**Hand-over note: robot arm for small metal shops**

The customer makes welding machines and sells to small metalworking shops from a catalogue. Those shops want one arm that can weld in the morning and load a lathe in the afternoon. The customer wants a floor-mounted, six-axis parallel-link industrial robot arm, about 200 a year, in the middle of the price range. Cost matters, but an arm that stops costs the shop more.

What it must do:
- Carry 16 kg at 1.6 m, measured from the turning axis to the tool flange. The load's centre may lie 150 mm in front of the flange.
- Turn through at least 300° on its base.
- Move its three main axes at 130°/s or more and its wrist axes at 200°/s or more.
- Come back to a taught point within ±0.2 mm.
- Run two shifts a day among spatter, dust and splashes: IP54.

What it must fit:
- Existing pedestals with four M16 anchors on a 380 mm square.
- Tools to ISO 9409-1-50-4-M6.
- A separate control cabinet on 220 V three-phase, with 5 kW for the arm. Its leads end in one rectangular power plug, size 24B, and one round 55-pole signal plug.
- Gaps between machines: no more than 700 mm across the body at the shoulder.
- The shops' cranes and floors: no more than 350 kg.

After a motor change, the shop's own electrician must be able to restore the axis positions without measuring equipment. The arm must hold its load when the power fails.

The customer has no budget for dies or moulds at this volume. Two fitters will build each arm with hand tools, a crane and a small press.

**Design reasoning**

**What the load asks for**

1. **Load cases.** The flange face is 168 mm from the wrist centre, so the load's centre is 318 mm from it.
   - Wrist: 16 × 9.81 × 0.318 = 50 N m, plus about 4 N m for the wrist itself. The roll and bend axes are rated at 70 and 63 N m.
   - Crank, which tilts the forearm: the load alone gives 16 × 9.81 × 1.133 = 178 N m. With the forearm I estimate 280 N m.
   - Lower arm, level: everything beyond the elbow hangs at 610 mm. (16 + 45) kg × 9.81 × 0.61 = 365 N m, and the arm's own 36 kg at about 0.3 m adds 106, so 471 N m.

2. **Reach.** The lower arm is 610 mm long. The wrist centre lies 815 mm ahead of the elbow and 170 mm above it, and the shoulder stands 160 mm in front of the turning axis. With the crank at its 155° limit, the wrist centre reaches 1,557 mm and the flange 1,725 mm.

**Two drives on one shoulder line**

3. **Drives that face each other.** One turns the lower arm, the other a 200 mm crank, and a 610 mm link takes the crank's motion to the forearm's tail. I considered both drives on one side. The units are 256 and 248 mm long from output face to motor end, so the outer one would end 563 mm from the middle, and its shaft would have to pass through the inner reducer. Facing each other they end at 315 and 307 mm: 622 mm across.

4. **Reducers and brakes.** In-line cycloidal units of 121:1 are rated at 784 N m. At 80% efficiency the motors give 6.4 × 121 × 0.8 = 620 N m for the arm and 4.8 × 121 × 0.8 = 465 N m for the crank. The brakes hold 8 × 121 = 968 and 6 × 121 = 726 N m, about twice the load on the arm and 2.6 times that on the crank.

5. **Link bearings.** With the load held still, the link force is greatest at the crank's limit: 280 / (0.2 × sin 155°) = 3.3 kN. A cylindrical roller bearing below keeps the link square. A spherical one above takes up misalignment.

**A harness that survives the turn**

6. **Hollow axis 1.** A hollow cycloidal reducer of 36.75:1, behind a 27:90 gear pair, leaves the centre free for eight cables. The load's inertia is 16 × 1.875² = 56 kg m², and the arm about doubles it. At 1.5 g on the load that asks for roughly 900 N m, against a peak of 1,850.

7. **Bowed conduit.** Cables made for 360°/m need 170 / 0.36 = 472 mm of free length for ±170°. A straight rise would end 533 mm above the floor. With the crank 26° below level, its end comes down to 640 − 88 − 37 = 515 mm there. So the cables bow to the rear at R95, which gives 547 mm and 311°/m on the middle line.

**A light wrist with its motors at the back**

8. **Wrist motors behind the elbow.** Motors for bend and flange at the wrist would put 3.3 kg at 815 mm, or 26 N m more on the crank, and their cables would have to cross the roll axis. Behind the elbow, no cable passes that axis. The cost is two nested shafts: a Ø12 shaft inside a tube of 14 mm bore.

9. **Long shaft.** The Ø12 shaft is 885 mm long and runs at 2,960 rpm. A sealed needle bearing at mid-length should put its first whirling speed at 5,200 rpm or more, to be tested.

10. **Strain-wave units last in the train.** Each wrist axis ends in an 80:1 unit, which divides the play of the gears and belt before it by 80.

**Iron below, aluminium beyond the elbow**

11. **Castings.** Every kilogram at the wrist centre costs the crank 8 N m, so the castings from the elbow onward are A356. The base is cast iron. Turret, lower arm, crank and link are ductile iron. A welded turret would need many plates and a stress relief before boring; sand patterns suit 200 a year and need no dies. The lower arm is a box 134 × 122 mm with walls of about 6 mm.

12. **Anchors.** At 2,000 N m of tilting moment, two anchors share 2,000 / 0.38 = 5.3 kN, or 2.6 kN each. When the arm leans over a corner, one anchor can take 2,000 / 0.537 = 3.7 kN, which is still little for an M16: even in class 4.6 its proof load is about 35 kN.

**Stops, zero and grease**

13. **Stops.** Polyurethane buffers end the shoulder and elbow travel. Axis 1 ends on a soft Ø20 steel pin that bends in a crash and is then drawn by its thread and renewed.

14. **Zero.** Axes 1 to 5 each have two Ø6 holes that line up at zero for a gauge pin. The flange uses a gauge with two pins.

15. **Sealing.** Lip seals, O-rings and gasketed covers close the greased and electrical rooms. New grease pushes the old out of the three large reducers through plugs.

**Making**

- Large castings: sand cast, with 3 mm of machining stock and mostly 1.5° of draft. Paired bearing or reducer seats are finished in line.
- Aluminium rings, adapters and round covers: turned from 6061.
- Spur gears: 16MnCr5, hobbed and case-hardened; a gear shop grinds the flanks.
- Sheet-metal covers and plates: laser-cut.
- Cable duct, horn and eye: laser-sintered PA12, which makes their curved and flared ways without a mould.
- Bought: motors with brakes and absolute encoders, reducers, mitre gears, belt, bearings, seals, buffers, connectors and cables.

**Assembly and service**

1. Join the axis 1 reducer, gear housing and motor, and bolt them under the turret and onto the base.
2. Fit the cable duct under the deck.
3. Lower the arm in with its crank and link, then fit both shoulder drives.
4. Build the forearm and wrist on the bench, hang them in the fork, and fit the elbow shafts and the upper link pin.
5. Pull in the harness. Clamp it untwisted with axis 1 pinned at zero.
6. Close the covers, fill with grease and set the zeros.

For service, the roll and bend motors come off together on their plate. The harness cover lifts off past the conduit.

**Check against the brief**

| Target | Verdict |
|---|---|
| 16 kg at 1.6 m | Reach met: flange at 1,725 mm. The drives hold the load by calculation. At 1.5 g on top of gravity the bend axis needs 54 × 2.5 = 135 N m, its whole peak. The controller must hold this axis to less, and the load on the wrist's bearings is to be worked out and tested |
| 300° turn | Met: 340° |
| 130 and 200°/s | Met: 147, 148 and 148; wrist 222 |
| ±0.2 mm | To be tested |
| IP54 | To be tested, and with weld spatter on the open cables and the plastic conduit too |
| Anchors, tool face, plugs | Met: four Ø18 holes on a 380 mm square; four M6 on a 50 mm circle round a 31.5 mm pilot; a 24B and a 55-pole socket |
| 5 kW supply | Not shown: motor ratings add up to 6.7 kW but don't peak together. The power over the hardest cycle is to be worked out, then tested |
| 700 mm width | Met: 622 mm |
| 350 kg | Met on estimate: 250 kg; a sum by groups gives 285 kg. Weigh the first arm |
| Zero without measuring | Gauge pins do it, but not closely enough. Their play, 0.02 mm in each of two holes, can shift the flange by 0.04 / 132 × 1,565 = 0.47 mm from one setting to the next at the shoulder alone, over the ±0.2 mm for taught points. An expanding pin must take up the play; until then taught points need a look afterwards |
| Holds load without power | Met by calculation; at the wrist the brakes hold 1.3 × 80 = 104 N m against 54 |
| Two shifts | Missed: at the slot's corners the lower arm has a factor of 1.1 against fatigue, and needs 1.5. The lives of reducers, bearings, belt and cables are to be calculated, then tested |
| No dies or moulds | Met: the castings need only patterns and core boxes |
| Two fitters, hand tools, crane and small press | To be tested on the first arm |
| Middle price | Not costed: castings and bought parts must be priced first |

**Trade-offs and open points**

- The roll bearing allows 580 N m, and I estimate 565 at 1.5 g. The controller must keep that limit. A margin of 3% is too thin for an estimate, so the moment must be recalculated from weighed parts, and the acceleration lowered if it comes out higher.
- The elbow journals are a push fit, so that shims can be changed. Each must be ground to suit its own bearing, since any play there would grow into side play at the flange.
- Where the cables leave the clamp for the cheeks, their fixed bends are tight, about 3 diameters. The cables are specified for 7.5, so either their maker must allow this for fixed laying, or the way over the sill must be eased, and with it the bends in the duct and the horn, which are as tight for the 10 mm cables.

**Lower arm not ready to cast**

The corners of the crank's slot in the lower arm are highly stressed: an estimated 105 MPa, 136 at most, against a fatigue limit of about 150, still to be tested. That is a factor of only 1.1, and a crack there would drop the forearm with its load, so before release the corners must be strengthened until the worst stress is at most 150 / 1.5 = 100 MPa. Where the iron can go has still to be worked out, with a new stress calculation: outside, the arm's near wall has only 6 mm to the turret's cheek, and inside, the crank and the cables pass. The model still has the corners without this strengthening.

design.py (build123d, millimetres) builds the pieces and their assembly, and ends with product, the parts list, where each made piece names the folder of its shop programs. Its other words: bodies: what moves as one, the first standing still; joins: how the copies of a body hold; joints: a tree, each at 0 in the pose drawn; loops: pins that close a linkage; couples: gears, screws, belts and cables; cables: drawn only; order: each copy with the way it comes from, and how far; show: about six seconds of the product at work; stands: false if it is held, hung or bolted down; mounted: what a wall, door or bench holds; yearly: how many are made in a year; spec: the ratings, loads, sizes and flows of such a product; drives: what moves each axis; tools: tool points with their payload. Part 1 of 5:

FILE: design.py
"""Six-axis parallel-link industrial arm, 16 kg at 1.6 m. The arm points toward -x; the near side is -y."""

import math
from collections import namedtuple
from functools import cache

from build123d import *


# ---------------------------------------------------------------- axes and pose
SHOULDER_X, SHOULDER_Z = -160, 640
ARM_L = 610  # shoulder to elbow, and the link between its pins
CRANK_L = 200  # the crank, and the forearm's tail
TAIL_DROP = 16  # degrees by which the tail points below the forearm
ROLL_Z = 170  # roll axis above the elbow
FOREARM_L = 815  # elbow to wrist centre
BASE_TURN, LEAN, PITCH, ROLL, BEND = 33, 28, 10, 10, 26
TURN_RANGE, LEAN_RANGE, CRANK_RANGE = 170, (-140, 70), (28, 155)  # the crank's angle is taken from the lower arm
LEAN_STOPS, CRANK_STOPS = (-142, 72), (27.3, 156)  # where the buffers are touched

# ---------------------------------------------------------------- shop standards
STOCK = 3  # machining allowance on castings
DRAFT = 1.5
GATE_FLAT, SPOT = 2, 2  # depth of the flat where a runner met the casting, and of a spot face
FIT = 0.04  # off a spigot or a shaft that slides in
WIDE_FIT = 0.16  # off a large pilot in a milled bore
PRESS = 0.03  # onto a shaft that is pressed in
BEARING_GRIP = 0.01  # an inner ring's bore on its k5 journal
SEAL_GRIP = 0.08  # a lip seal's rubber case in its bore
LEAD = 0.5  # lead-in chamfer
EDGE_BREAK = 0.3  # the chamfer mill takes it off the rims of milled faces that a hand meets; drawn square
BACKLASH, MITRE_BACKLASH = 0.06, 0.15  # off each tooth
TOOLING_D = 9  # holes by which a casting is screwed to the mill's plate
ZERO_D, ZERO_DEPTH = 6.02, 10  # two such holes line up at each axis's zero, and a 6 mm gauge pin sets its encoder
Metric = namedtuple("Metric", "pitch drill clear head sink key")
M = {3: Metric(0.5, 2.5, 3.4, 5.5, 6.5, 2.5), 4: Metric(0.7, 3.3, 4.5, 7, 8, 3), 5: Metric(0.8, 4.2, 5.5, 8.5, 10, 4), 6: Metric(1, 5, 6.6, 10, 11, 5),
     8: Metric(1.25, 6.8, 9, 13, 15, 6), 10: Metric(1.5, 8.5, 11, 16, 18, 8), 12: Metric(1.75, 10.2, 13.5, 18, 20, 10), 16: Metric(2, 14, 17.5, 24, 26, 14)}
Key = namedtuple("Key", "w shaft hub")  # DIN 6885: width, and the key's and the hub groove's height above the shaft
KEYS = {12: Key(4, 1.5, 1.8), 14: Key(5, 2, 2.3), 20: Key(5, 1.1, 1.3), 22: Key(6, 2.5, 2.8), 28: Key(8, 3, 3.3), 32: Key(5, 1.1, 1.3)}
Feather = namedtuple("Feather", "d h length")  # a loose key, by its shaft's diameter; hollow shafts take the low form
SMALL_KEY, LOW_KEY, STUB_KEY = Feather(12, 4, 12), Feather(20, 3, 14), Feather(32, 3, 14)
Circlip = namedtuple("Circlip", "d groove t edge")  # DIN 471 and 472: seat, groove, thickness, and the free edge's diameter
NECK_CLIP, NOSE_CLIP, SHAFT_CLIP, CLIP_PLAY = Circlip(42, 44.5, 1.75, 36.3), Circlip(28, 29.4, 1.2, 23.6), Circlip(12, 11.5, 1, 14.9), 0.1
CARRIER_CLIP, GEAR_CLIP = Circlip(68, 71, 2.5, 58.8), Circlip(45, 42.5, 1.75, 51.9)
GREASE_WAY, GUIDE_WALL = 7, 2  # the bore of a reducer's outlet, and the wall of a printed cable guide
Hub = namedtuple("Hub", "x y r")  # a circle that an outline wraps; a plain (x, y, r) is a rounded corner

# ---------------------------------------------------------------- faces and frames: z points out of the face
UP, DOWN, FRONT, REAR, NEAR = Location(), Rot(180, 0, 0), Rot(0, -90, 0), Rot(0, 90, 0), Rot(90, 0, 0)
FAR = Rot(0, 0, 180) * NEAR
BASE = Rot(0, 0, BASE_TURN)
SHOULDER = Pos(SHOULDER_X, 0, SHOULDER_Z)
ARM = SHOULDER * Rot(0, LEAN, 0)
CRANK = SHOULDER * Rot(0, PITCH + TAIL_DROP, 0)
LINK = CRANK * Pos(CRANK_L, 0, 0) * Rot(0, LEAN - PITCH - TAIL_DROP, 0)
ARM_TOP = Pos(0, 0, ARM_L)
ELBOW = ARM * ARM_TOP * Rot(0, PITCH - LEAN, 0)
ROLL_AXIS = Pos(0, 0, ROLL_Z)
FOREARM = ELBOW * ROLL_AXIS * Rot(-ROLL, 0, 0)
WRIST = FOREARM * Pos(-FOREARM_L, 0, 0)
TILT = WRIST * Rot(0, BEND, 0)


def on(side, level, u=0, v=0):
    """The place u, v on a face that looks toward side and lies level away from the origin."""
    return side * Pos(u, v, level)


def polar(r, angle):
    return r * math.cos(math.radians(angle)), r * math.sin(math.radians(angle))


def evenly(count, start=0):
    return [start + 360 * k / count for k in range(count)]


def groups(count, offsets, start=0):
    return [a + b for a in evenly(count, start) for b in offsets]


def ring(at, circle, angles):
    return [at * Pos(*polar(circle / 2, a)) for a in angles]


def places_on(at, points):
    return [at * Pos(*p) for p in points]


def sunk(places, depth):
    return [at * Pos(0, 0, -depth) for at in places]


def radial(z, r, angle=0):
    """A place on a cylinder about z, looking outward."""
    return Rot(0, 0, angle) * Pos(r, 0, z) * REAR


# ---------------------------------------------------------------- bought units inside
Servo = namedtuple("Servo", "frame pilot circle screw shaft shaft_l body_l brake brake_l encoder encoder_l rotor")
TURRET_SERVO = Servo(130, 110, 145, 8, 22, 45, 118, 112, 40, 84, 30, 64)
SHOULDER_SERVO = Servo(176, 114.3, 200, 10, 28, 45, 96, 92, 36, 72, 38, 96)
ELBOW_SERVO = SHOULDER_SERVO._replace(brake=108, brake_l=58, encoder_l=8)
WRIST_SERVO = Servo(60, 50, 70, 5, 14, 30, 74, 58, 32, 52, 24, 32)
SERVO_PILOT_L = 3


class Bearing(namedtuple("Bearing", "d D B")):
    @property
    def seat(self):
        """The bore that grips the outer ring: P7 for roller bearings, M7 for ball bearings."""
        return self.D - (0.04 if self in (B2205, B32008) else 0.012 if self.D < 100 else 0.02)


B6001, B6004, B6811, B6901, B3903 = Bearing(12, 28, 8), Bearing(20, 42, 12), Bearing(55, 72, 9), Bearing(12, 24, 6), Bearing(17, 30, 10)
B6909, B61828, B32008, B2205, HK1210, HK1216 = Bearing(45, 68, 12), Bearing(140, 175, 18), Bearing(40, 68, 19), Bearing(25, 52, 18), Bearing(12, 16, 10), Bearing(12, 18, 16)
SLEEVE_SEAL, BEND_SEAL, PIN_SEAL, CAP_SEAL, ELBOW_SEAL = Bearing(60, 80, 8), Bearing(22, 36, 7), Bearing(32, 52, 7), Bearing(32, 47, 7), Bearing(52, 68, 8)
CROSS_SEAL, NOSE_PLUG = Bearing(12, 22, 5), Bearing(0, 28, 7)
BUFFER_D, BUFFER_STUD, SHOULDER_BUFFER_H, ELBOW_BUFFER_H = 50, 16, 40, 20  # on M10 studs
POWER_THREAD, SIGNAL_THREAD = 32, 22  # the big motors' sockets
ANGLED_H, ANGLED_L = 23, 26  # motor 1's power socket is angled: its axis above the housing, and its mouth beside the middle

# ---------------------------------------------------------------- base and axis 1
FOOT, FOOT_T, DRUM_D, DRUM_H, DRUM_WALL = 448, 30, 453, 166, 7
ANCHORS = [on(UP, FOOT_T - SPOT, x, y) for x in (-190, 190) for y in (-190, 190)]  # M16
ANCHOR_D, ANCHOR_SEAT_D = 18, 34
FOOT_DOWEL_D = 12
FOOT_DOWELS = [on(UP, FOOT_T, 205, -150), on(UP, FOOT_T, -205, 150)]
EARTH_STUD, SPARE_EARTH = on(UP, FOOT_T, 165, -206), on(UP, FOOT_T, -165, 206)  # their seats are left bare
DRAIN_Y, DRAIN_H, DRUM_DRAFT = (-76, -44), 8, 1.2
RIM_NOTCH, RIM_NOTCH_W = Rot(0, 0, 138) * on(UP, 158, DRUM_D / 2), 46
DRUM_TAPS = [radial(142, 223.5, a) for a in (151, 157)]
DECK_Z, DECK_UNDER, DECK_BORE = 73, 53, 62  # the seat of the axis 1 reducer
DECK_HUB_D, DECK_HUB_Z, DECK_RIM_Z, DECK_T = 194, 70, 125, 8  # the deck is a cone that thickens toward the hub; 2000 N m stress it to 35 MPa
FOOT_POCKET_H, FOOT_CORNER = 21, 138
BASE_TOOLING, BASE_TOOLING_Z, WELL_DRAINS = [(0, -170), (0, 170)], (84, 112), [(0, -102), (-102, 0), (0, 102)]
TURN_ZERO = (0, 209)
STOP_PIN, STOP_PIN_D, STOP_PIN_DEPTH = on(UP, DRUM_H, -211, 0), 20, 56  # it bends in a crash at full speed, and is then drawn by the thread in its top and renewed
STOP_RELIEF_D, STOP_RELIEF, STOP_SLEEVE, TURN_DOG_Z = 26, 10, Bearing(19.5, 36, 26), 170
# New grease goes in at the gear housing's top, and pushes the old through the reducer, the deck and a tube to a plug in the drum's wall
OUTLET_ANGLE, OUTLET_R, OUTLET_Z, OUTLET_TUBE = 75, 70, 44, Bearing(6, 8, 140)
DECK_OUTLET, DRUM_OUTLET = Rot(0, 0, OUTLET_ANGLE) * on(DOWN, -DECK_UNDER, OUTLET_R), radial(OUTLET_Z, 226, OUTLET_ANGLE)
OUTLET_WALL, UNION_HEAD, TUBE_SOCKET = 12, 8, 8  # the tube's ends lie so far from the elbow's axis and from the drum's outside
# The harness runs under the carrier bolts in a duct of two decks, which turns it up into the sleeve
DUCT_Z, DUCT_R, DUCT_END, DUCT_WAY, BUNDLE_PITCH = 24, 37, 110, (11, 46), 11
DECK_PITCH = DUCT_WAY[0] + GUIDE_WALL
DUCT_POSTS, DUCT_POST_H = [(84, -31), (84, 31)], 20
BASE_COVER_D, BASE_COVER_T, BASE_COVER_Z = 428, 1.9, 7
BASE_COVER_SCREWS = ring(UP, 412, evenly(4, 45))
ENTRY_X, PANEL_X, PANEL_Z, PANEL_W, PANEL_H, PANEL_T = 232, 320, 79, 170, 126, 3.04  # the closed connector box and its plate
ENTRY, PANEL = (on(Rot(0, 0, 90) * NEAR, x, 0, z) for x, z in ((ENTRY_X, 74), (PANEL_X, PANEL_Z)))
ENTRY_T, ENTRY_PITCH, ENTRY_HOLES = 17, 14, [(u, v) for u in (-44, 44) for v in (-16, 16)]
PANEL_HOLES = [(u, v) for u in (-78, 78) for v in (-52, 0, 52)]
POWER_SOCKET, POWER_CUTOUT = Pos(0, 24), (108, 35)  # industrial connector, size 24B
POWER_SOCKET_HOLES = [(u, v) for u in (-65, 65) for v in (-16, 16)]
SIGNAL_SOCKET, SIGNAL_SOCKET_D, SIGNAL_FLANGE, SIGNAL_PITCH = Pos(0, -24), 35, 39.7, 31.75  # MIL-DTL-26482, shell 22
SIGNAL_SOCKET_HOLES = [(a * SIGNAL_PITCH / 2, b * SIGNAL_PITCH / 2) for a in (-1, 1) for b in (-1, 1)]
HATCH, HATCH_SIDE, HATCH_HOLES = on(UP, 150, 283) * Rot(0, 0, 90), (112, 44), [(u, v) for u in (-64, 64) for v in (-18, 18)]  # for the encoders' cell
BOARD_W, BOARD_H, BOARD_T, SPACER_L = 104, 38, 1.6, 8
BOARD_R, BOARD_HOLE_D, BATTERY_HEADER, CELL = 2, 3.2, (-30, 11), (-26, -6)
BOARD_HOLES = [(u, v) for u in (-47, 47) for v in (-14, 14)]
PAD_X, RATING_W, RATING_H, RATING_T = 234, 48, 102, 1.52
RATING = Pos(-PAD_X, 0, -STOCK) * Rot(0, DRAFT, 0) * on(Rot(0, 0, -90) * NEAR, 0, 0, 84)
RATING_HOLES = [(0, -45), (0, 45)]

RV_PILOT, RV_FLANGE_D, RV_FLANGE, RV_H, RV_SPIGOT = 199, 250, (28, 52), 72, 100  # hollow cycloidal reducer
RV_INPUT_Z, RV_INPUT_PILOT = 84, 76
RV_CARRIER_BOLTS = ring(DOWN, 140, evenly(12))
RV_CASE_BOLTS = ring(on(DOWN, -RV_FLANGE[0]), 228, evenly(12, 15))
RV = Pos(0, 0, DECK_Z)
TURRET_MODULE, CENTRE_TEETH, PINION_TEETH, CENTRE_GEAR_W = 2, 90, 27, 17
CENTRE_GEAR_SCREWS = ring(on(UP, CENTRE_GEAR_W), 96, evenly(6))
MOTOR_1_X = -TURRET_MODULE * (CENTRE_TEETH + PINION_TEETH) / 2
HOUSING_D, HOUSING_T, HOUSING_TOP = 380, 15, 210  # gear housing under the turret
HOUSING_FOOT, HOUSING_PILOT = DECK_Z + RV_FLANGE[1], HOUSING_D - 2 * WIDE_FIT
HOUSING_BOLTS = ring(on(DOWN, HOUSING_T - HOUSING_TOP - SPOT), 346, [a * s for a in (12, 44, 74, 106, 126, 145) for s in (1, -1)])
HOUSING_PLUGS = [on(UP, HOUSING_TOP, 60, y) for y in (-46, 46)]  # reached from above, on either side of the harness conduit
MOTOR_1 = on(DOWN, -HOUSING_TOP, MOTOR_1_X)
SLEEVE_L, SLEEVE_BORE, SLEEVE_SEAT, SLEEVE_FLANGE = 152, 52, 61, 3
HARNESS_D = [(10, 10, 10, 10), (6.5, 8, 6.5, 6.5)]  # the power cables, and the signal cables under them
HOUSING_DRAINS, HOUSING_DRAIN_D = ring(on(UP, HOUSING_TOP), 290, [a * s for a in (30, 90, 135) for s in (1, -1)]), 13.5  # they empty the turret's floor into the base's well
# A hood covers the sleeve and its seal, and a conduit bows over from it to a flange under the harness cover. The cables twist loose in them, and leave through a sealing clamp
HOOD_D, HOOD_FOOT, HOOD_BELL_D, HOOD_BELL_BORE, HOOD_FEET = 100, 5, 80, 72, ring(UP, 91, evenly(4, 45))
CONDUIT_D, CONDUIT_BORE, BOW_R = 54.5, 47.5, 95
CUFF_D, CUFF_SEAT, CUFF_DEPTH, CUFF_BORE = 64, 55, 12, 47  # hood and flange each have a cuff for corrugated conduit NW48
CLAMP_D, CLAMP_H, CLAMP_CIRCLE, CLAMP_SCREWS = 80, 12, 34, ring(UP, 62, evenly(4))

# ---------------------------------------------------------------- turret
SKIRT_D, SKIRT_Z, SKIRT_TOP, FLOOR_Z, TURRET_WALL = 500, 168, 210, 226, 6
CHEEK_IN, CHEEK_OUT, SIDE_Y, CHEEK_R = 67, 112, 180, 120
CHEEK = [(-232, 200, 24), (178, 200, 24), (178, 312, 40), (100, 468, 60), (30, 524, 120), Hub(SHOULDER_X, SHOULDER_Z, CHEEK_R)]
SIDE = {96: [(-222, 196, 24), (170, 196, 24), (168, 312, 40), (90, 464, 40), (12, 534, 40), (-260, 534, 30), (-234, 295, 60)],
        136: [(-205, 196, 24), (168, 196, 24), (158, 312, 40), (80, 456, 40), (26, 486, 40), (-254, 484, 30), (-228, 295, 60)],
        SIDE_Y: [(-170, 196, 24), (166, 196, 24), (146, 312, 40), (70, 444, 40), (36, 470, 40), (-246, 466, 30), (-218, 295, 60)]}
LUG_HOLE, LUG_Y, LUG_TOP = (-116, 772), 98, 788
LIFTING_LUG = [(-205, 720, 8), (-72, 700, 8), (-94, 750, 10), (-80, 770, 8), (-96, LUG_TOP, 10), (-182, LUG_TOP, 10)]
LUG_SCREW, LUG_SEAT_D = on(UP, LUG_TOP - 2 * SPOT, -128, -82), 18  # a spot face in the lug's drafted top
CHEEK_EAR, CHEEK_EAR_Y = (26, 661), 92
ARM_FRONT, ARM_BACK, FRONT_STRIKE, BACK_STRIKE, BACK_STOP_Y = -113, 21, 302, 210, 93  # the lower arm's faces, and where they meet the buffers
FRONT_STOP = SHOULDER * Rot(0, LEAN_STOPS[0], 0) * Pos(ARM_FRONT - SHOULDER_BUFFER_H, 0, FRONT_STRIKE) * REAR
BACK_STOP = SHOULDER * Rot(0, LEAN_STOPS[1], 0) * Pos(ARM_BACK, 0, BACK_STRIKE) * Rot(0, 0, DRAFT) * Pos(SHOULDER_BUFFER_H, BACK_STOP_Y, 0) * FRONT
ARM_ZERO, CRANK_ZERO = Pos(0, 0, 132), Pos(140, 0, -38)
CHEEK_ZERO = SHOULDER * Rot(0, TAIL_DROP, 0) * CRANK_ZERO
RIM_Z, RIM_X, COVER_T = 292, 180, 3.04
RIM_CIRCLE, RIM_ANGLES, RIM_LUG_W, RIM_LUG_H = 474, (-33, -11, 11, 33), 13, 17  # short lugs inside the rim take the cover's screws
RIM_SCREWS = ring(on(UP, RIM_Z), RIM_CIRCLE, RIM_ANGLES)
BOW_Z, CONDUIT_FLANGE_D, CONDUIT_FLANGE_T = RIM_Z + 3, 100, 12  # the conduit's flange hangs under the cover on two more of its screws
CONDUIT_END, CONDUIT_FLANGE_TAPS = on(UP, RIM_Z - CONDUIT_FLANGE_T, 2 * BOW_R), ring(on(UP, CONDUIT_FLANGE_T), 84, evenly(2, 90))
CLAMP, HARNESS_COVER_SCREWS = CONDUIT_END * Rot(0, 180, 0), RIM_SCREWS + [CONDUIT_END * at for at in CONDUIT_FLANGE_TAPS]
SIDE_BOSSES, SIDE_BOSS_H, SIDE_TAP = [(x, z) for x in (-104, 48) for z in (334, 419)], 2, (-104, 365)  # for fork-lift brackets
BRACKET_X, BRACKET_Z, BRACKET_T = (-90, 148), (230, 298), 6.35
BRACKET_HOLES, BRACKET_EYE = [(x, z) for x in (-74, 44) for z in (243, 286)], (-36, 262)
# Two windows under the harness cover drain the rear pocket. 12 degrees short of either stop one of them stands over the stop pin, which is seen and drawn through it
STOP_WINDOWS, STOP_WINDOW_D = ring(UP, 428, (-20, 20)), 44

# ---------------------------------------------------------------- shoulder drives; levels are along y, from the arm's middle
OUTPUT_Y, OUTPUT_D, OUTPUT_PILOT = 59, 140, 70  # cycloidal reducers
CASE_D, CASE_FLANGE_D, CASE_FLANGE, CASE_END = 160, 190, (97, 113), 126
OUTPUT_BOLT_Y, OUTPUT_CIRCLE, OUTPUT_ANGLES = 104, 108, groups(3, (-25, 0, 25), 30)
CASE_CIRCLE, CASE_ANGLES = 175, evenly(12)
ADAPTER_D, ADAPTER_T, ADAPTER_SINK = 222, 32, 11
CHEEK_FACE, CHEEK_FACE_D = CASE_FLANGE[1] - 3, ADAPTER_D + 6  # faced back, so that the adapter bears on the reducer alone
ADAPTER_PLUGS = [radial(21, ADAPTER_D / 2, a) for a in (75, -75)]
MOTOR_Y = CASE_FLANGE[1] + ADAPTER_T
O_CORD, O_GROOVE_W, O_GROOVE_H = 3, 3.9, 2.4  # squeezed 20%
PILOT_DEPTH, CASE_RING, MOTOR_RING, TURRET_MOTOR_RING = SERVO_PILOT_L + O_GROOVE_H, 146, 108, 104  # O-rings on the ends of the pilots
SLOT_NEAR, SLOT_FAR, CRANK_NEAR, CRANK_FAR = 38, 22, 7, 17
SUPPORT_Y, CRANK_HUB_R, CRANK_SEAT_D = 38, 73, 160
# Grease goes in at a motor adapter, and leaves the reducer's output face for a plug in the rim of the arm's or the crank's hub
OUTPUT_OUTLET, ARM_OUTLET_Y, CRANK_OUTLET_Y = 330, 47, 5
# The wrist's cables climb inside the near cheek. A horn takes them through its inner wall and round the arm's rim, at the one angle that the arm never reaches, and aims them at the axis.
# There they bend in one plane, beside the crank, and slide through an eye on the arm, which faces the horn in the middle of the range. In both frames x points away from the axis
HORN, EYE = SHOULDER * Rot(0, 25, 0), Rot(0, -120, 0)
CABLE_Y, CABLE_PITCH, HORN_WAY = -27, 11, (11, 22)
HORN_BEND_X, HORN_BEND_R, HORN_TIE, HORN_FLARE, HORN_MOUTH, HORN_FOOT = 107, 30, 101, 95, 75, 5
HORN_X, HORN_BEND_Y = HORN_BEND_X + HORN_BEND_R, CABLE_Y - HORN_BEND_R
HORN_SCREWS = places_on(on(FAR, -CHEEK_IN, -HORN_X), [(0, -23), (0, 23)])
EYE_X, EYE_L, EYE_WAY, INSERT_L = 90, 20, (12, 24), 7
EYE_SCREWS = places_on(on(NEAR, SLOT_NEAR, EYE_X), [(0, -23), (0, 23)])
EAR_RAMP = [(128, -17), (152, -46)]  # the root of the crank's near ear slopes, and passes the horn

# ---------------------------------------------------------------- lower arm, crank and link
ARM_HALF, ARM_HUB_R, ARM_WALL, FORK_IN, FORK_OUT, FORK_Z = 61, -ARM_FRONT, 6, 47, 74, 520
ARM_SIDE = [Hub(0, 0, ARM_HUB_R), (ARM_BACK, 128, 70), (ARM_BACK, 490, 220), Hub(0, ARM_L, 58), (ARM_FRONT, 445, 420)]
ARM_BOX, ARM_BOX_R = [(ARM_FRONT, 10, 20), (-60, 102, 60), (ARM_BACK, 102, 20), *ARM_SIDE[2:]], 5  # the hollow part, whose walls thicken into the hub
SLOT_SIDE, SLOT_CORNER_R = [(x, z, 17) for x, z in ((-150, -150), (150, -150), (150, 178), (-20, 178), (-75, 64), (-150, 64))], 15  # the crank's slot
ARM_OUTLET_R, CRANK_OUTLET_R = ARM_HUB_R - 2, CRANK_HUB_R - 0.5  # the plugs end under the rims
ARM_GATE, ARM_TOOLING = (-ARM_HUB_R - 3, 0, 90), [polar(100, a) for a in (20, 90, 160, 230, 310)]
ELBOW_SHAFT_D, ELBOW_CAP_D, ELBOW_CAP_T = ELBOW_SEAL.d, 102, 9
ELBOW_CIRCLE, ELBOW_ANGLES = 88, evenly(6, 15)
ELBOW_SHAFT_BORE, ELBOW_BEARING_Y, SHIM_T = 30, 13, 0.5  # the shims are chosen for the bearings' preload
ARM_HATCH, ARM_HATCH_SIDE, ARM_COVER_SIDE = on(REAR, ARM_BACK + 2, -332), (100, 60), (120, 88)  # the wrist's cables are clipped to its cover
ARM_COVER_HOLES, CLIPS, CLIP_H = [(u, v) for u in (-44, 44) for v in (-37.5, 37.5)], [(28, -10), (-12, -10)], 35
LINK_NOSE, LINK_NOSE_R = 153, 47  # the flat on the link's lower eye that meets the folding buffer: its direction and distance
FOLD_STOP = Rot(0, CRANK_STOPS[0], 0) * Pos(0, 0, CRANK_L) * Rot(0, 270 - LINK_NOSE - CRANK_STOPS[0], 0) * Pos(0, 0, -LINK_NOSE_R - ELBOW_BUFFER_H)
LINK_HALF, LINK_EYE_R, EAR_IN, EAR_OUT, PIN_D = 19, 38, 22, 42, 32
LINK_TOOLING = [(16, 56), (14, 554)]
LINK_SIDE = [Hub(0, 0, 30), (70, 185, 330), (64, 400, 600), Hub(0, ARM_L, 24), (17, 395, 560), (21, 190, 290)]

# ---------------------------------------------------------------- elbow housing; x runs back from the elbow, z up
TAIL = polar(CRANK_L, -TAIL_DROP)
LUG_HALF, BARREL_D, BARREL_X, GEAR_CASE_X = 42, 176, -155, 11
GEAR_CASE_W, GEAR_CASE_H, GEAR_ROOM_H = 262, 132, 98
LUG = [(-111, 124, 8), (-92, 42, 60), Hub(0, 0, 56), (62, -34, 40), (140, -44, 30), Hub(*TAIL, 39), (180, 58, 30), (150, 82, 30), (76, 82, 12), (62, 101, 8), (-10, 101, 6), (-16, 124, 8)]
ELBOW_STOP = Pos(95, 0, -35) * Rot(0, 7, 0) * DOWN
FORK_PAD = ARM_TOP * Rot(0, CRANK_STOPS[1] - 90 - TAIL_DROP, 0) * ELBOW_STOP * on(DOWN, -ELBOW_BUFFER_H)  # where that buffer lands on the lower arm
TOP_PADS = [on(UP, 266, x, 0) for x in (-52, -8)]
HOUSING_TAPS = places_on(on(NEAR, BARREL_D / 2, -145, ROLL_Z), [(0, -5), (0, 5)]) + places_on(on(NEAR, LUG_HALF - 2, 3, 84), [(-9, 0), (9, 0)])
GEAR_CASE_PLUGS = [on(UP, ROLL_Z + GEAR_CASE_H / 2 - 2, -28, 100), on(DOWN, GEAR_CASE_H / 2 - ROLL_Z - 2, -28, -100)]
BOX_SIDE = [(60, 78, 9), (60, 32, 20), (90, -22, 12), (158, -24, 12), (170, -6, 12), (170, 78, 12)]
BOX_H, BOX_WALL, BOX_FLOOR, BOX_BOSS = 54, 5, 7, 97
BOX = on(NEAR, LUG_HALF)
BOX_FEET, BOX_PORT, BOX_PORT_D = [(136, 56), (140, 8), (112, -4)], (94, 42), 32
PORT, PORT_HOLES, PORT_ROOM = on(UP, BOX_FLOOR - 1, *BOX_PORT), [(-20, 0), (20, 0)], 1.5
PORT_FLANGE = [Hub(20, 0, 4.5), Hub(0, 0, 18), Hub(-20, 0, 4.5), Hub(0, 0, 18)]
POWER_PLUGS, ENCODER_PLUGS, PLUG_TOP = [(-6.5, y) for y in (-15, 0, 15)], [(7, y) for y in (-17, 0, 17)], 22
LID_T, LID_HOLES = 1.9, [(69, 69), (96, -13), (155, -13), (161, 69)]
BOX_DRAFT = 1.2
BOX_OUTLET = Pos(122, 78, -STOCK) * Rot(BOX_DRAFT, 0, 0) * Pos(0, 0, 38) * Rot(-90, 0, 0)
HOOD = Pos(170, 36, -STOCK) * Rot(0, -BOX_DRAFT, 0) * Pos(0, 0, 31) * REAR * Rot(0, 0, -90)
HOOD_HOLES = [(0, -18), (0, 18)]
PLATE_T, PLATE_FOOT, SPACER_H = 12, 68.5, 39  # wrist motors side by side
PLATE = ROLL_AXIS * on(REAR, GEAR_CASE_X)
FLANGE_U = 58
PLATE_SCREWS = [(u, v) for u in (-FLANGE_U, FLANGE_U) for v in (-72, 72)]
COVER_CORNER = 108
COVER_SCREWS = [(u, v) for u in (-FLANGE_U, FLANGE_U) for v in (-COVER_CORNER, -40, 40, COVER_CORNER)]
PLATE_DOWELS, DOWEL_D, DOWEL_L, DOWEL_DEPTH = [(-FLANGE_U, 54), (FLANGE_U, -90)], 6, 20, 8.5  # shut in between their holes' floors and the cover
COVER_FLANGE_T, COVER_SINK, COVER_STEP, COVER_L, COVER_WALL = 16, 5, 120, 176, 4
COVER_MAIN, COVER_REAR, COVER_STUDS = (125, 254), (98, 240), [(-12, -104), (-12, 104)]
BELLOWS_Y, BELLOWS_D, BELLOWS_L = -77, 25, 33  # it passes the motors' plugs from the cover to the junction box
COVER_INLET = Pos(COVER_MAIN[0] / 2, BELLOWS_Y, 0) * Rot(0, -DRAFT, 0) * Pos(0, 0, 99) * REAR
ROLL_MODULE, ROLL_TEETH, ROLL_GEAR_W, ROLL_GEAR_X, ROLL_GEAR_L = 1.5, 54, 12, -18, 75
BEND_TEETH, BEND_GEAR_X, BEND_GEAR_W, BEND_GEAR_L = 48, -4, 8, 21  # so small that the roll pinion goes in past its tips
TOOTH_LEAD = 1  # chamfer on the tooth ends that meet first

# ---------------------------------------------------------------- roll unit and forearm
ROLL_OUT_X, ROLL_OUT_D, ROLL_OUT_PILOT, ROLL_FIXED_D, ROLL_UNIT_L, ROLL_INPUT_D = -185, 144, 100, 110, 65, STUB_KEY.d
ROLL_HOUSING_L, ROLL_SPIGOT_D, ROLL_SPIGOT_L = 43, 130, 47
ROLL_HOUSING_CIRCLE, ROLL_HOUSING_ANGLES = 160, evenly(8, 22.5)
ROLL_FIXED_CIRCLE, ROLL_FIXED_ANGLES = 98, evenly(12)  # the screws and their driver pass the roll gear's tips
ROLL_ZERO_X = -192.5
CARRIER_PILOT, CARRIER_D, CARRIER_T, GEAR_BEARING_Z = 76, 78, 6, -21  # a bell on the roll housing carries the roll gear's bearing, close behind its teeth
TUBE_D, TUBE_BORE, TUBE_FLANGE_D, TUBE_FLANGE, TUBE_END, COLLAR_D, RIB_W, RIB_START = 102, 88, 166, (-234, -200), -680, 113, 38, -385
TUBE_CIRCLE, TUBE_ANGLES, POCKET_W = 132, groups(4, (-14, 0, 14), 45), 12
TUBE_TAP = Rot(18, 0, 0) * on(NEAR, TUBE_FLANGE_D / 2, -218)
# The wrist is bolted to the tube's end face by a flange, with a spigot to centre it and a pin to clock it. The screws lie in pockets above and below the neck
NECK_D, NECK_L, NECK_FLANGE_T, NECK_CIRCLE, NECK_SWING, NECK_FLOOR_D, NECK_POCKET_L = 76, 14, 12, 92, 18, 80, 32
NECK_SCREWS = ring(on(FRONT, -TUBE_END), NECK_CIRCLE, groups(2, (-NECK_SWING, 0, NECK_SWING)))
NECK_PIN = on(FRONT, -TUBE_END) * Rot(0, 0, 90) * Pos(NECK_CIRCLE / 2, 0)

# ---------------------------------------------------------------- wrist
HEAD_R, HEAD_NEAR, HEAD_FAR, HEAD_ROOM_R, HEAD_FLAT = 55, 44, 38, 39, 46
NECK_X = FOREARM_L + TUBE_END
Mitre = namedtuple("Mitre", "teeth bore hub seat step step_l screw")  # stock gears: the mounting distance, the step that touches the bearing, and the set screw's level
BEND_PINION_MITRE, BEND_WHEEL_MITRE, FLANGE_MITRE = Mitre(30, 20, 34, 45, 26, 3, 35), Mitre(30, 12, 28, 35, 15, 1, 30), Mitre(20, 12, 24, 28, 15, 1, 23)
BEVEL_MODULE, KEY_BACK = 1.5, 7.5  # a small key's middle lies so far inside its hub
NECK_CLIP_AT = on(FRONT, -BEND_PINION_MITRE.seat)
NOSE_D, NOSE_CIRCLE = 44, 53
HEAD_PLUGS, SNOUT_PLUGS = ([on(side, level, x) for side in (UP, DOWN)] for level, x in ((HEAD_R, 0), (51, -102)))  # to fill and to vent
BEND_PILOT, BEND_FLANGE_D, BEND_CIRCLE, BEND_OUT, BEND_OUT_PILOT = 82, 105, 95, 26, 24
BEND_ANGLES = tuple(range(-135, 136, 30))
BEND_SCREWS = ring(UP, 68, groups(3, (-22, 0, 22), 80)) + ring(UP, 42, groups(3, (-20, 20), 80))
DISC_D, DISC_BORE, DISC_Y, SIDE_COVER_T, SIDE_BOSS, SIDE_CIRCLE = 158, 112, 66, 14, 2, 139
PRONG_IN, PRONG_OUT, BELT_ROOM_Y, BELT_ROOM_R, CROSS_X = 40, 69, 52, 30, 85
PRONG = [Hub(0, 0, 44), Hub(-CROSS_X, 0, 40)]
LAND_Y, LAND_D = 39.5, 58  # the prong bearing's inner ring stands between a land on the head and a collar on the cartridge; its outer ring floats
BELT_W, BELT_T, BELT_PITCH, PULLEY_W, PULLEY_TEETH, BELT_COVER_T = 9, 1.8, 5, 14, 20, 3.04
IDLER, IDLER_THROW = (CROSS_X / 2, 18), 2  # seen from the far side; turning the eccentric takes up 1.4 of the belt's length either way
IDLER_SCREW = (IDLER[0] - IDLER_THROW, IDLER[1])
BEND_ZERO_X = 50
BELT_COVER_HOLES = [polar(36.5, a) for a in (-55, 55)] + [(x, z) for x in (-18, -66) for z in (-35.5, 35.5)] + [(x - CROSS_X, z) for x, z in (polar(35, a) for a in (130, -130))]
CARTRIDGE_PILOT, CARTRIDGE_CIRCLE, SNOUT_SEAT_Y = 34, 44, 44
NOSE_X, TOOL_PILOT, TOOL_UNIT_D, TOOL_CIRCLE, TOOL_OUT = 122, 70, 96, 88, 32
FLANGE_COLLAR_D, FLANGE_COLLAR_L = 102, 27
TOOL_D, TOOL_T, TOOL_SCREWS = 82, 14, ring(UP, 62, evenly(8, 22.5))
ISO_CIRCLE, ISO_PILOT, ISO_PIN = 50, 31.5, 6  # ISO 9409-1-50-4-M6
BEND_SHAFT_D, BEND_SHAFT_BORE, BEND_SHAFT_START, INNER_SHAFT_D = 23, 14, 17, 12
BEND_SHAFT_L = FOREARM_L - BEND_SHAFT_START + BEND_GEAR_X + BEND_GEAR_L
# The bend shaft is two tubes, pressed into a sleeve. Between their ends the sleeve holds a sealed needle bearing, which steadies the flange shaft at mid-length.
BEND_TUBE_L, SPLICE_L, SPLICE_D = (BEND_SHAFT_L - HK1216.B) / 2 - 1, 30, 25
TAIL_START = BEND_SHAFT_L - BEND_TUBE_L
SHAFT_NOSE = 3  # the flange shaft's end beyond its bearing
INNER_SHAFT_START, INNER_SHAFT_END = -FLANGE_MITRE.seat - B6001.B - SHAFT_NOSE, 31
INNER_SHAFT_L = FOREARM_L - INNER_SHAFT_START + INNER_SHAFT_END
CROSS_SHAFT_START, CROSS_SHAFT_L = 11, 56


# ================================================================ sketches and features
def outline(items, inset=0):
    """A face bounded by straight lines, rounded corners and hubs, given anticlockwise."""
    def tangents(circles):
        runs = []
        for (a, ra), (b, rb) in zip(circles, circles[1:] + circles[:1]):
            angle = math.atan2((b - a).Y, (b - a).X) - math.asin((rb - ra) / (b - a).length)
            out = Vector(math.sin(angle), -math.cos(angle))
            runs.append((a + out * ra, b + out * rb))
        return runs

    runs, circles = tangents([(Vector(p[0], p[1]), p[2] * isinstance(p, Hub)) for p in items]), []
    for k, item in enumerate(items):
        centre, r = Vector(item[0], item[1]), item[2]
        if not isinstance(item, Hub):
            a, b = ((q - p).normalized() for p, q in (runs[k - 1], runs[k]))
            centre += (b - a).normalized() * (r / math.cos(math.radians(a.get_angle(b)) / 2))
            r = math.copysign(r, a.cross(b).Z)
        circles.append((centre, r - inset))
    runs, edges = tangents(circles), []
    for k, (start, end) in enumerate(runs):
        edges += [Edge.make_tangent_arc(runs[k - 1][1], runs[k - 1][1] - runs[k - 1][0], start), Edge.make_line(start, end)]
    return Face(Wire(edges))


def oblong(x0, x1, y0, y1, r):
    return outline([(x0, y0, r), (x1, y0, r), (x1, y1, r), (x0, y1, r)])


def square(w, h, r):
    return oblong(-w / 2, w / 2, -h / 2, h / 2, r)


def polygon(points):
    return Face(Wire.make_polygon(points))


def disc(d, x=0, y=0):
    return Face(Wire.make_circle(d / 2, Plane((x, y, 0))))


def corners(profile):
    """The points of a turned profile of (diameter, z); a third number chamfers that corner."""
    points = []
    for k, (d, z, *chamfered) in enumerate(profile):
        if chamfered:
            for d1, z1, *_ in (profile[k - 1], profile[(k + 1) % len(profile)]):
                share = chamfered[0] / math.hypot((d1 - d) / 2, z1 - z)
                points.append((d + (d1 - d) * share, z + (z1 - z) * share))
        else:
            points.append((d, z))
    return points


def half_section(profile):
    return polygon([(d / 2, 0, z) for d, z in corners(profile)])


def turned(profile):
    return Solid.revolve(half_section(profile), 360, Axis.Z)


def rod(d, z0, z1):
    return Solid.make_cylinder(d / 2, z1 - z0, Plane((0, 0, z0)))


def block(x0, x1, y0, y1, z0, z1):
    return Solid.make_box(x1 - x0, y1 - y0, z1 - z0, Plane((x0, y0, z0)))


def prism(face, z0, z1):
    return Solid.extrude(Pos(0, 0, z0) * face, (0, 0, z1 - z0))


def slab(face, z0, z1, edge=0, draft=DRAFT):
    """A drafted extrusion with its top edge rounded."""
    solid = Solid.extrude_taper(Pos(0, 0, z0) * face, (0, 0, z1 - z0), draft)
    return solid.fillet(edge, solid.faces().sort_by(Axis.Z)[-1].edges()) if edge else solid


def both_sides(half):
    """A shape built along z from the parting, stood on both sides of the arm's middle plane."""
    return [NEAR * half, (NEAR * half).mirror(Plane.XZ)]


def across(face, near, far):
    """A straight prism through the arm's middle plane."""
    return NEAR * prism(face, -far, near)


def cut(tool, places=(UP,)):
    add([at * tool for at in places], mode=Mode.SUBTRACT)


def point_of(d):
    """Height of a 140 degree drill point."""
    return d / 2 * math.tan(math.radians(20))


def drilled(places, d, depth, above=0):
    cut(rod(d, -depth, above), places)


def tapped(places, m, depth, through=False, above=0):
    d, deep = M[m].drill, depth + 2 * M[m].pitch
    cut(rod(m, -depth, above) if through else turned([(0, above), (m, above), (m, -depth), (d, -depth), (d, -deep), (0, -deep - point_of(d))]), places)


def screw_holes(places, m, depth, sink=0, above=0):
    """Clearance holes, with a counterbore or a spot face if sink or above is given."""
    mouth = [(M[m].sink, above), (M[m].sink, -sink), (M[m].clear, -sink)] if sink or above else [(M[m].clear, 0)]
    cut(turned([(0, above), *mouth, (M[m].clear, -depth), (0, -depth)]), places)


def countersunk(places, m, depth, above=0):
    head = 2.24 * m + 0.2
    cut(turned([(0, above + 0.1), (head + 2 * above + 0.2, above + 0.1), (M[m].clear, (M[m].clear - head) / 2), (M[m].clear, -depth), (0, -depth)]), places)


def bored(at, d, depth, above=0):
    """A fitting bore with its lead-in."""
    cut(turned([(0, above + 1), (d + 2 * LEAD, above + 1), (d + 2 * LEAD, above), (d, above - LEAD), (d, -depth), (0, -depth)]), [at])


def faced(at, face, stock=STOCK + 1):
    cut(prism(face, 0, stock), [at])


def keyway(d, z0, z1):
    return block(0, d / 2 + KEYS[d].hub, -KEYS[d].w / 2, KEYS[d].w / 2, z0, z1)


def feather(size):
    """A round-ended key in its seat, on the +x side of a shaft along z."""
    key = KEYS[size.d]
    ends = [Hub(side * (size.length - key.w) / 2, 0, key.w / 2) for side in (-1, 1)]
    return radial(0, size.d / 2 + key.shaft) * prism(outline(ends), -size.h, 0)


def grooved(at, clip):
    """A circlip's groove, whose near flank lies at the bearing's face."""
    cut(turned([(clip.edge, 0), (clip.groove, 0), (clip.groove, clip.t + CLIP_PLAY), (clip.edge, clip.t + CLIP_PLAY)]), [at])


def blind_hole(at, d, depth, above=0):
    cut(turned([(0, above), (d, above), (d, -depth), (0, -depth - point_of(d))]), [at])


def zero_hole(at, depth=ZERO_DEPTH, above=0):
    blind_hole(at, ZERO_D, depth, above)


def buffer_seat(at):
    """The end of a core that leaves a flat seat without draft."""
    half = BUFFER_D / 2 + 4
    return at * block(-half, half, -half, half, 0, 20)


def grease_outlet(side, face, level, rim):
    """Takes a shoulder reducer's outlet from the face that lies on it to a plug in the hub's rim."""
    blind_hole(on(side, face, *polar(OUTPUT_CIRCLE / 2, OUTPUT_OUTLET)), GREASE_WAY, face - level)
    tapped([outlet_plug(side, level, rim)], 10, 12, above=2)
    drilled([outlet_plug(side, level, rim)], M[10].drill, rim - (OUTPUT_CIRCLE - GREASE_WAY) / 2 + 1)


def outlet_plug(side, level, rim):
    return side * radial(level, rim, OUTPUT_OUTLET)


def motor_holes(at, servo):
    return ring(at, servo.circle, evenly(4, 45))


def half_tooth(module, teeth, r, backlash=BACKLASH):
    """Half the angle of a 20 degree involute tooth at radius r, in degrees."""
    involute = lambda a: math.tan(a) - a
    pitch, angle = module * teeth / 2, math.radians(20)
    base = pitch * math.cos(angle)
    return math.degrees((math.pi * module - 2 * backlash) / (4 * pitch) + involute(angle) - involute(math.acos(min(base / r, 1))))


def spur_outline(module, teeth):
    pitch = module * teeth / 2
    radii = (pitch - 1.25 * module, pitch - 0.2 * module, pitch + module)
    flanks = [[polar(r, a + s * half_tooth(module, teeth, r)) for r in radii[::-s]] for a in evenly(teeth) for s in (-1, 1)]
    edges = []
    for flank, following in zip(flanks, flanks[1:] + flanks[:1]):
        edges += [Edge.make_three_point_arc(*flank), Edge.make_line(flank[-1], following[0])]
    return Face(Wire(edges))


def cast(casting):
    """Starts a piece from its casting: the pattern's body less the rooms that the cores leave."""
    body, rooms = casting
    add(body)
    for room in rooms:
        add(room, mode=Mode.SUBTRACT)

# ================================================================ base and axis 1
@cache
def base_casting():
    inside, top, hatch = DRUM_D - 2 * DRUM_WALL, DRUM_H + STOCK, HATCH.position.Z
    with BuildPart() as body:
        add(slab(square(FOOT, FOOT, 22), -STOCK, FOOT_T, 3))
        add(slab(disc(DRUM_D), -STOCK, top, draft=DRUM_DRAFT))
        add(slab(oblong(-PAD_X, -200, -38, 38, 9), -STOCK, 158, 3))
        add(slab(oblong(-PAD_X - 4, -200, -31, 31, 4), -STOCK, 27, 2))
        add(slab(oblong(190, PANEL_X + 6, -90, 90, 8), -STOCK, hatch, 4))
        rib = slab(oblong(200, 251, -9, 9, 6), FOOT_T - 5, 112).cut(Pos(244, 0, 92) * Rot(0, 40, 0) * block(-60, 40, -20, 20, 0, 60))
        add([Rot(0, 0, a) * rib for a in evenly(4, 45)])
        # the well for the reducer, and its bosses
        cut(turned([(0, DECK_Z + STOCK), (DECK_HUB_D - 2, DECK_Z + STOCK), (DECK_HUB_D, DECK_HUB_Z), (inside - 7, DECK_RIM_Z, 4), (inside - 5, top), (0, top)]))
        add(slab(oblong(-230, -188, -26, 26, 12), 104, top))
        add(slab(oblong(-10, 10, TURN_ZERO[1] - 10, 221, 8), 112, top))
        add([slab(disc(22, *p), 96, BASE_TOOLING_Z[1], draft=5) for p in BASE_TOOLING])
        cut(slab(disc(13), 0, 8, draft=5), places_on(on(DOWN, -DECK_HUB_Z - 8.5), WELL_DRAINS))  # flats for the drill
    with BuildPart() as box:
        add(PANEL * prism(oblong(-81, 81, 6 - PANEL_Z, hatch - 6 - PANEL_Z, 6), -125, -15))
        cut(rod(DRUM_D - 2, 0, DRUM_H))
        cut(prism(square(108, 60, 8), -30, 0), [ENTRY])
        add([PANEL * prism(square(140, 98, 8), -20, 40), HATCH * prism(square(*HATCH_SIDE, 4), -10, 0), HATCH * slab(square(*HATCH_SIDE, 4), 0, 15, draft=5)])
    with BuildPart() as hollow:  # under the deck
        add(slab(square(FOOT - 18, FOOT - 18, 12), -STOCK, FOOT_POCKET_H, 3))
        cut(prism(oblong(FOOT_CORNER, FOOT, FOOT_CORNER, FOOT, 6), -STOCK, FOOT_T), [Rot(0, 0, a) for a in evenly(4)])
        cut(prism(oblong(180, FOOT, -96, 96, 6), -STOCK, FOOT_T))
        add(turned([(0, -STOCK), (inside, -STOCK), (inside - 5, DECK_RIM_Z - DECK_T, 4), (300, 84), (DECK_HUB_D + 6, DECK_UNDER - STOCK), (0, DECK_UNDER - STOCK)]))
        add(slab(disc(inside), STOCK, 30, draft=5).mirror(Plane.XY))
        cut(prism(oblong(-230, -183, -22, 22, 12), 99, DECK_RIM_Z))
        cut(rod(20, *BASE_TOOLING_Z), places_on(UP, BASE_TOOLING))
        cut(rod(30, -OUTLET_WALL, 0), [DRUM_OUTLET])
        cut(prism(oblong(198, 240, -8, 8, 7), BASE_COVER_Z, FOOT_T - 6), [Rot(0, 0, a) for a in evenly(4, 45)])
        add([rod(DECK_BORE - 2 * STOCK, 10, 110), ENTRY * prism(square(70, 42, 10), -30, 5), box.part])
    return body.part, [hollow.part]


@cache
def make_base():
    casting = base_casting()
    with BuildPart() as base:
        cast(casting)
        faced(DOWN, disc(700))
        faced(on(UP, DRUM_H), disc(DRUM_D + 20))
        faced(RIM_NOTCH, square(40, RIM_NOTCH_W, 1), 10)
        faced(on(UP, DECK_Z), disc(DECK_HUB_D + 2))
        faced(on(DOWN, -DECK_UNDER), disc(DECK_HUB_D))
        faced(PANEL, square(200, 180, 5), 10)
        bored(RV, RV_SPIGOT, 9)
        drilled([RV], DECK_BORE, DECK_Z)
        screw_holes([Pos(0, 0, DECK_UNDER) * at for at in RV_CARRIER_BOLTS], 12, DECK_Z - DECK_UNDER)
        cut(block(-FOOT, -200, *DRAIN_Y, 0, DRAIN_H))  # drain under the front edge
        drilled(ANCHORS, ANCHOR_D, FOOT_T)
        drilled(ANCHORS, ANCHOR_SEAT_D, 0, above=3)
        drilled(FOOT_DOWELS, FOOT_DOWEL_D, FOOT_T)
        drilled(places_on(on(UP, DECK_RIM_Z), BASE_TOOLING + WELL_DRAINS), TOOLING_D, DECK_RIM_Z - DECK_UNDER + STOCK + 1)
        blind_hole(STOP_PIN, STOP_PIN_D, STOP_PIN_DEPTH)
        drilled([STOP_PIN], STOP_RELIEF_D, STOP_RELIEF)
        zero_hole(on(UP, DRUM_H, *TURN_ZERO))
        tapped([EARTH_STUD, SPARE_EARTH], 8, 16)
        tapped([*places_on(PANEL, PANEL_HOLES), *places_on(ENTRY, ENTRY_HOLES), *(on(DOWN, -BASE_COVER_Z) * at for at in BASE_COVER_SCREWS)], 5, 10)
        tapped(places_on(HATCH, HATCH_HOLES), 4, 7, through=True)
        tapped(places_on(RATING, RATING_HOLES), 3, 6, above=1)
        tapped(DRUM_TAPS, 3, 9, through=True, above=1)
        tapped(places_on(on(DOWN, -DECK_UNDER), DUCT_POSTS), 5, 12)
        tapped([DECK_OUTLET], 10, DECK_Z - DECK_UNDER, through=True)
        tapped([DRUM_OUTLET], 16, OUTLET_WALL + 1, through=True, above=1)
    return base.part


@cache
def make_base_cover():
    with BuildPart() as cover:
        extrude(disc(BASE_COVER_D), BASE_COVER_T)
        screw_holes([on(UP, BASE_COVER_T) * at for at in BASE_COVER_SCREWS], 5, BASE_COVER_T)
    return cover.part


def plain_shaft(d, length, lead=LEAD):
    return [(0, 0), (d, 0, lead), (d, length, lead), (0, length)]


STOP_PIN_L = STOP_PIN_DEPTH + STOP_SLEEVE.B
STOP_PIN_PROFILE = plain_shaft(STOP_PIN_D + PRESS, STOP_PIN_L)


@cache
def make_stop_pin():
    with BuildPart() as pin:
        revolve(half_section(STOP_PIN_PROFILE), Axis.Z)
        tapped([on(UP, STOP_PIN_L)], 10, 15)
    return pin.part


@cache
def make_harness_duct():
    high, wide = DUCT_WAY
    start, bend, seat = on(REAR, DUCT_R, -DUCT_Z), Axis((DUCT_R, 0, DUCT_Z + DUCT_R), (0, 1, 0)), DECK_UNDER - DUCT_POST_H
    outside = start * square(2 * DECK_PITCH + GUIDE_WALL, wide + 2 * GUIDE_WALL, 5)
    ways = [start * Pos(u, 0) * square(high, wide, 5) for u in (-DECK_PITCH / 2, DECK_PITCH / 2)]
    (x, left), (_, right) = DUCT_POSTS
    with BuildPart() as duct:
        extrude(outside, DUCT_END - DUCT_R, dir=(1, 0, 0))
        revolve(outside, bend, 90)
        add([block(x - 6, x + 6, left, right, seat, seat + 7), *(Pos(*p) * rod(12, seat, DECK_UNDER) for p in DUCT_POSTS)])
        extrude(ways, DUCT_END - DUCT_R, dir=(1, 0, 0), mode=Mode.SUBTRACT)
        revolve(ways, bend, 90, mode=Mode.SUBTRACT)
        mouths = duct.faces().sort_by(Axis.X)[-1], duct.faces().sort_by(Axis.Z)[-1]
        fillet([edge for mouth in mouths for wire in mouth.inner_wires() for edge in wire.edges()], 0.8)
        screw_holes(places_on(on(DOWN, -seat), DUCT_POSTS), 5, DUCT_POST_H)
    return duct.part


@cache
def make_connector_plate():
    with BuildPart() as plate:
        extrude(square(PANEL_W, PANEL_H, 8), PANEL_T)
        top = on(UP, PANEL_T)
        screw_holes(places_on(top, PANEL_HOLES), 5, PANEL_T)
        cut(prism(square(*POWER_CUTOUT, 2), 0, PANEL_T), [POWER_SOCKET])
        tapped(places_on(top * POWER_SOCKET, POWER_SOCKET_HOLES), 4, PANEL_T, through=True)
        drilled([top * SIGNAL_SOCKET], SIGNAL_SOCKET_D + 0.5, PANEL_T)
        tapped(places_on(top * SIGNAL_SOCKET, SIGNAL_SOCKET_HOLES), 3, PANEL_T, through=True)
    return plate.part


@cache
def make_battery_lid():
    with BuildPart() as lid:
        extrude(square(140, 60, 6), PANEL_T)
        screw_holes(places_on(on(UP, PANEL_T), HATCH_HOLES), 4, PANEL_T)
        tapped(places_on(on(UP, PANEL_T), BOARD_HOLES), 3, PANEL_T, through=True)
    return lid.part


@cache
def make_battery_board():
    with BuildPart() as board:
        extrude(square(BOARD_W, BOARD_H, BOARD_R), BOARD_T)
        drilled(places_on(on(UP, BOARD_T), BOARD_HOLES), BOARD_HOLE_D, BOARD_T)
        drilled(places_on(on(UP, BOARD_T, *CELL), [(2.75, 6), (49.23, -6)]), 2.64, BOARD_T)  # pegs of the Keystone 2460 holder
    return board.part


@cache
def make_rating_plate():
    with BuildPart() as plate:
        extrude(square(RATING_W, RATING_H, 3), RATING_T)
        screw_holes(places_on(on(UP, RATING_T), RATING_HOLES), 3, RATING_T)
    return plate.part


CABLE_SLEEVE = [(SLEEVE_BORE, -SLEEVE_FLANGE, 1), (68, -SLEEVE_FLANGE, LEAD), (68, 0), (SLEEVE_SEAT + 2 * PRESS, 0), (SLEEVE_SEAT + 2 * PRESS, 28), (SLEEVE_SEAL.d, 30), (SLEEVE_SEAL.d, SLEEVE_L, 1.5), (SLEEVE_BORE, SLEEVE_L, 1)]


@cache
def make_cable_sleeve():
    with BuildPart() as sleeve:
        revolve(half_section(CABLE_SLEEVE), Axis.Z)
    return sleeve.part


def cuff(top):
    return [(CUFF_D, top, LEAD), (CUFF_SEAT, top, 1), (CUFF_SEAT, top - CUFF_DEPTH), (CUFF_BORE, top - CUFF_DEPTH, LEAD)]


HOOD_H, CONDUIT_FLANGE_H = BOW_Z - HOUSING_TOP, BOW_Z - CONDUIT_END.position.Z
HARNESS_HOOD = [(HOOD_BELL_BORE, 0, LEAD), (HOOD_D, 0, LEAD), (HOOD_D, HOOD_FOOT, LEAD), (HOOD_BELL_D, HOOD_FOOT), (HOOD_BELL_D, 24), (CUFF_D, 32), *cuff(HOOD_H), (CUFF_BORE, 30, 2), (HOOD_BELL_BORE, 18)]
CONDUIT_FLANGE = [(CUFF_BORE, 0, LEAD), (CONDUIT_FLANGE_D, 0, LEAD), (CONDUIT_FLANGE_D, CONDUIT_FLANGE_T, LEAD), (CUFF_D, CONDUIT_FLANGE_T), *cuff(CONDUIT_FLANGE_H)]


@cache
def make_harness_hood():
    with BuildPart() as hood:
        revolve(half_section(HARNESS_HOOD), Axis.Z)
        screw_holes([on(UP, HOOD_FOOT) * at for at in HOOD_FEET], 4, HOOD_FOOT)
    return hood.part


@cache
def make_conduit_flange():
    with BuildPart() as flange:
        revolve(half_section(CONDUIT_FLANGE), Axis.Z)
        tapped([DOWN * at for at in CLAMP_SCREWS], 4, 9.5)
        tapped(CONDUIT_FLANGE_TAPS, 5, CONDUIT_FLANGE_T, through=True)
    return flange.part


def gear_blank_d(module, teeth):
    return module * (teeth + 2)


CENTRE_GEAR = [(RV_INPUT_PILOT, 0, LEAD), (gear_blank_d(TURRET_MODULE, CENTRE_TEETH), 0), (gear_blank_d(TURRET_MODULE, CENTRE_TEETH), CENTRE_GEAR_W), (RV_INPUT_PILOT, CENTRE_GEAR_W, LEAD)]


@cache
def make_centre_gear():
    with BuildPart() as gear:
        extrude(spur_outline(TURRET_MODULE, CENTRE_TEETH), CENTRE_GEAR_W)
        revolve(half_section(CENTRE_GEAR), Axis.Z, mode=Mode.INTERSECT)
        screw_holes(CENTRE_GEAR_SCREWS, 6, CENTRE_GEAR_W, 7)
    return gear.part


def pinion_profile(servo, module, teeth, width, length, hub, recess):
    """A motor's pinion: its hub stands on the shaft's shoulder, and the end washer lies in a recess."""
    tip, floor = gear_blank_d(module, teeth), servo.shaft_l - 4 + 0.5
    return [(servo.shaft, 0, LEAD), (hub, 0, LEAD), (hub, length - width), (tip, length - width), (tip, length, TOOTH_LEAD), (recess, length, LEAD), (recess, floor), (servo.shaft, floor)]


TURRET_PINION_L, TURRET_PINION_W, ROLL_PINION_L = 51, 24, 37
TURRET_PINION = pinion_profile(TURRET_SERVO, TURRET_MODULE, PINION_TEETH, TURRET_PINION_W, TURRET_PINION_L, 40, 32)
ROLL_PINION = pinion_profile(WRIST_SERVO, ROLL_MODULE, ROLL_TEETH, ROLL_GEAR_W, ROLL_PINION_L, 30, 22)


def pinion(profile, servo, module, teeth, length):
    with BuildPart() as gear:
        extrude(spur_outline(module, teeth), length)
        revolve(half_section(profile), Axis.Z, mode=Mode.INTERSECT)
        cut(keyway(servo.shaft, 0, length))
    return gear.part


@cache
def make_turret_pinion():
    return pinion(TURRET_PINION, TURRET_SERVO, TURRET_MODULE, PINION_TEETH, TURRET_PINION_L)


@cache
def gear_housing_casting():
    plate, foot = HOUSING_TOP - HOUSING_T, HOUSING_FOOT - STOCK
    with BuildPart() as body:
        add(on(DOWN, -HOUSING_TOP - STOCK) * slab(disc(HOUSING_D + 2 * STOCK + 1), 0, HOUSING_T + STOCK))
        add(on(DOWN, -plate - 2) * slab(outline([Hub(0, 0, 128), Hub(MOTOR_1_X, 0, 44)]), 0, plate + 2 - foot))
        cut(slab(disc(RV_PILOT - 2 * STOCK), foot, plate, 6))
        add([at * slab(disc(24), -2, 8, draft=5) for at in motor_holes(on(DOWN, -plate, MOTOR_1_X), TURRET_SERVO)])
    return body.part, [Pos(MOTOR_1_X, 0) * rod(68, HOUSING_FOOT + 27, HOUSING_TOP + 40), rod(SLEEVE_SEAL.d + 6, HOUSING_TOP - 50, HOUSING_TOP + 40)]


@cache
def make_gear_housing():
    casting, top, foot = gear_housing_casting(), on(UP, HOUSING_TOP), on(DOWN, -HOUSING_FOOT)
    with BuildPart() as housing:
        cast(casting)
        faced(top, disc(HOUSING_D + 20))
        faced(foot, disc(HOUSING_D))
        add(turned([(0, 0), (HOUSING_PILOT, 0), (HOUSING_PILOT, HOUSING_TOP, LEAD), (0, HOUSING_TOP)]), mode=Mode.INTERSECT)
        drilled([foot], RV_PILOT, RV_H - RV_FLANGE[1] + 2)
        drilled([foot], RV_PILOT + 2 * O_GROOVE_W, O_GROOVE_H)
        bored(top, SLEEVE_SEAL.D, SLEEVE_SEAL.B)
        bored(top * Pos(MOTOR_1_X, 0), TURRET_SERVO.pilot, PILOT_DEPTH)
        tapped([RV * at for at in sunk(RV_CASE_BOLTS, RV_FLANGE[1] - RV_FLANGE[0])], 10, 19)
        tapped(motor_holes(top * Pos(MOTOR_1_X, 0), TURRET_SERVO), 8, 15)
        tapped([top * at for at in HOOD_FEET], 4, 9)
        drilled(HOUSING_DRAINS, HOUSING_DRAIN_D, HOUSING_T + 1)
        tapped(HOUSING_PLUGS, 10, HOUSING_T + 1, through=True)
        screw_holes(HOUSING_BOLTS, 10, HOUSING_T, above=3)
    return housing.part
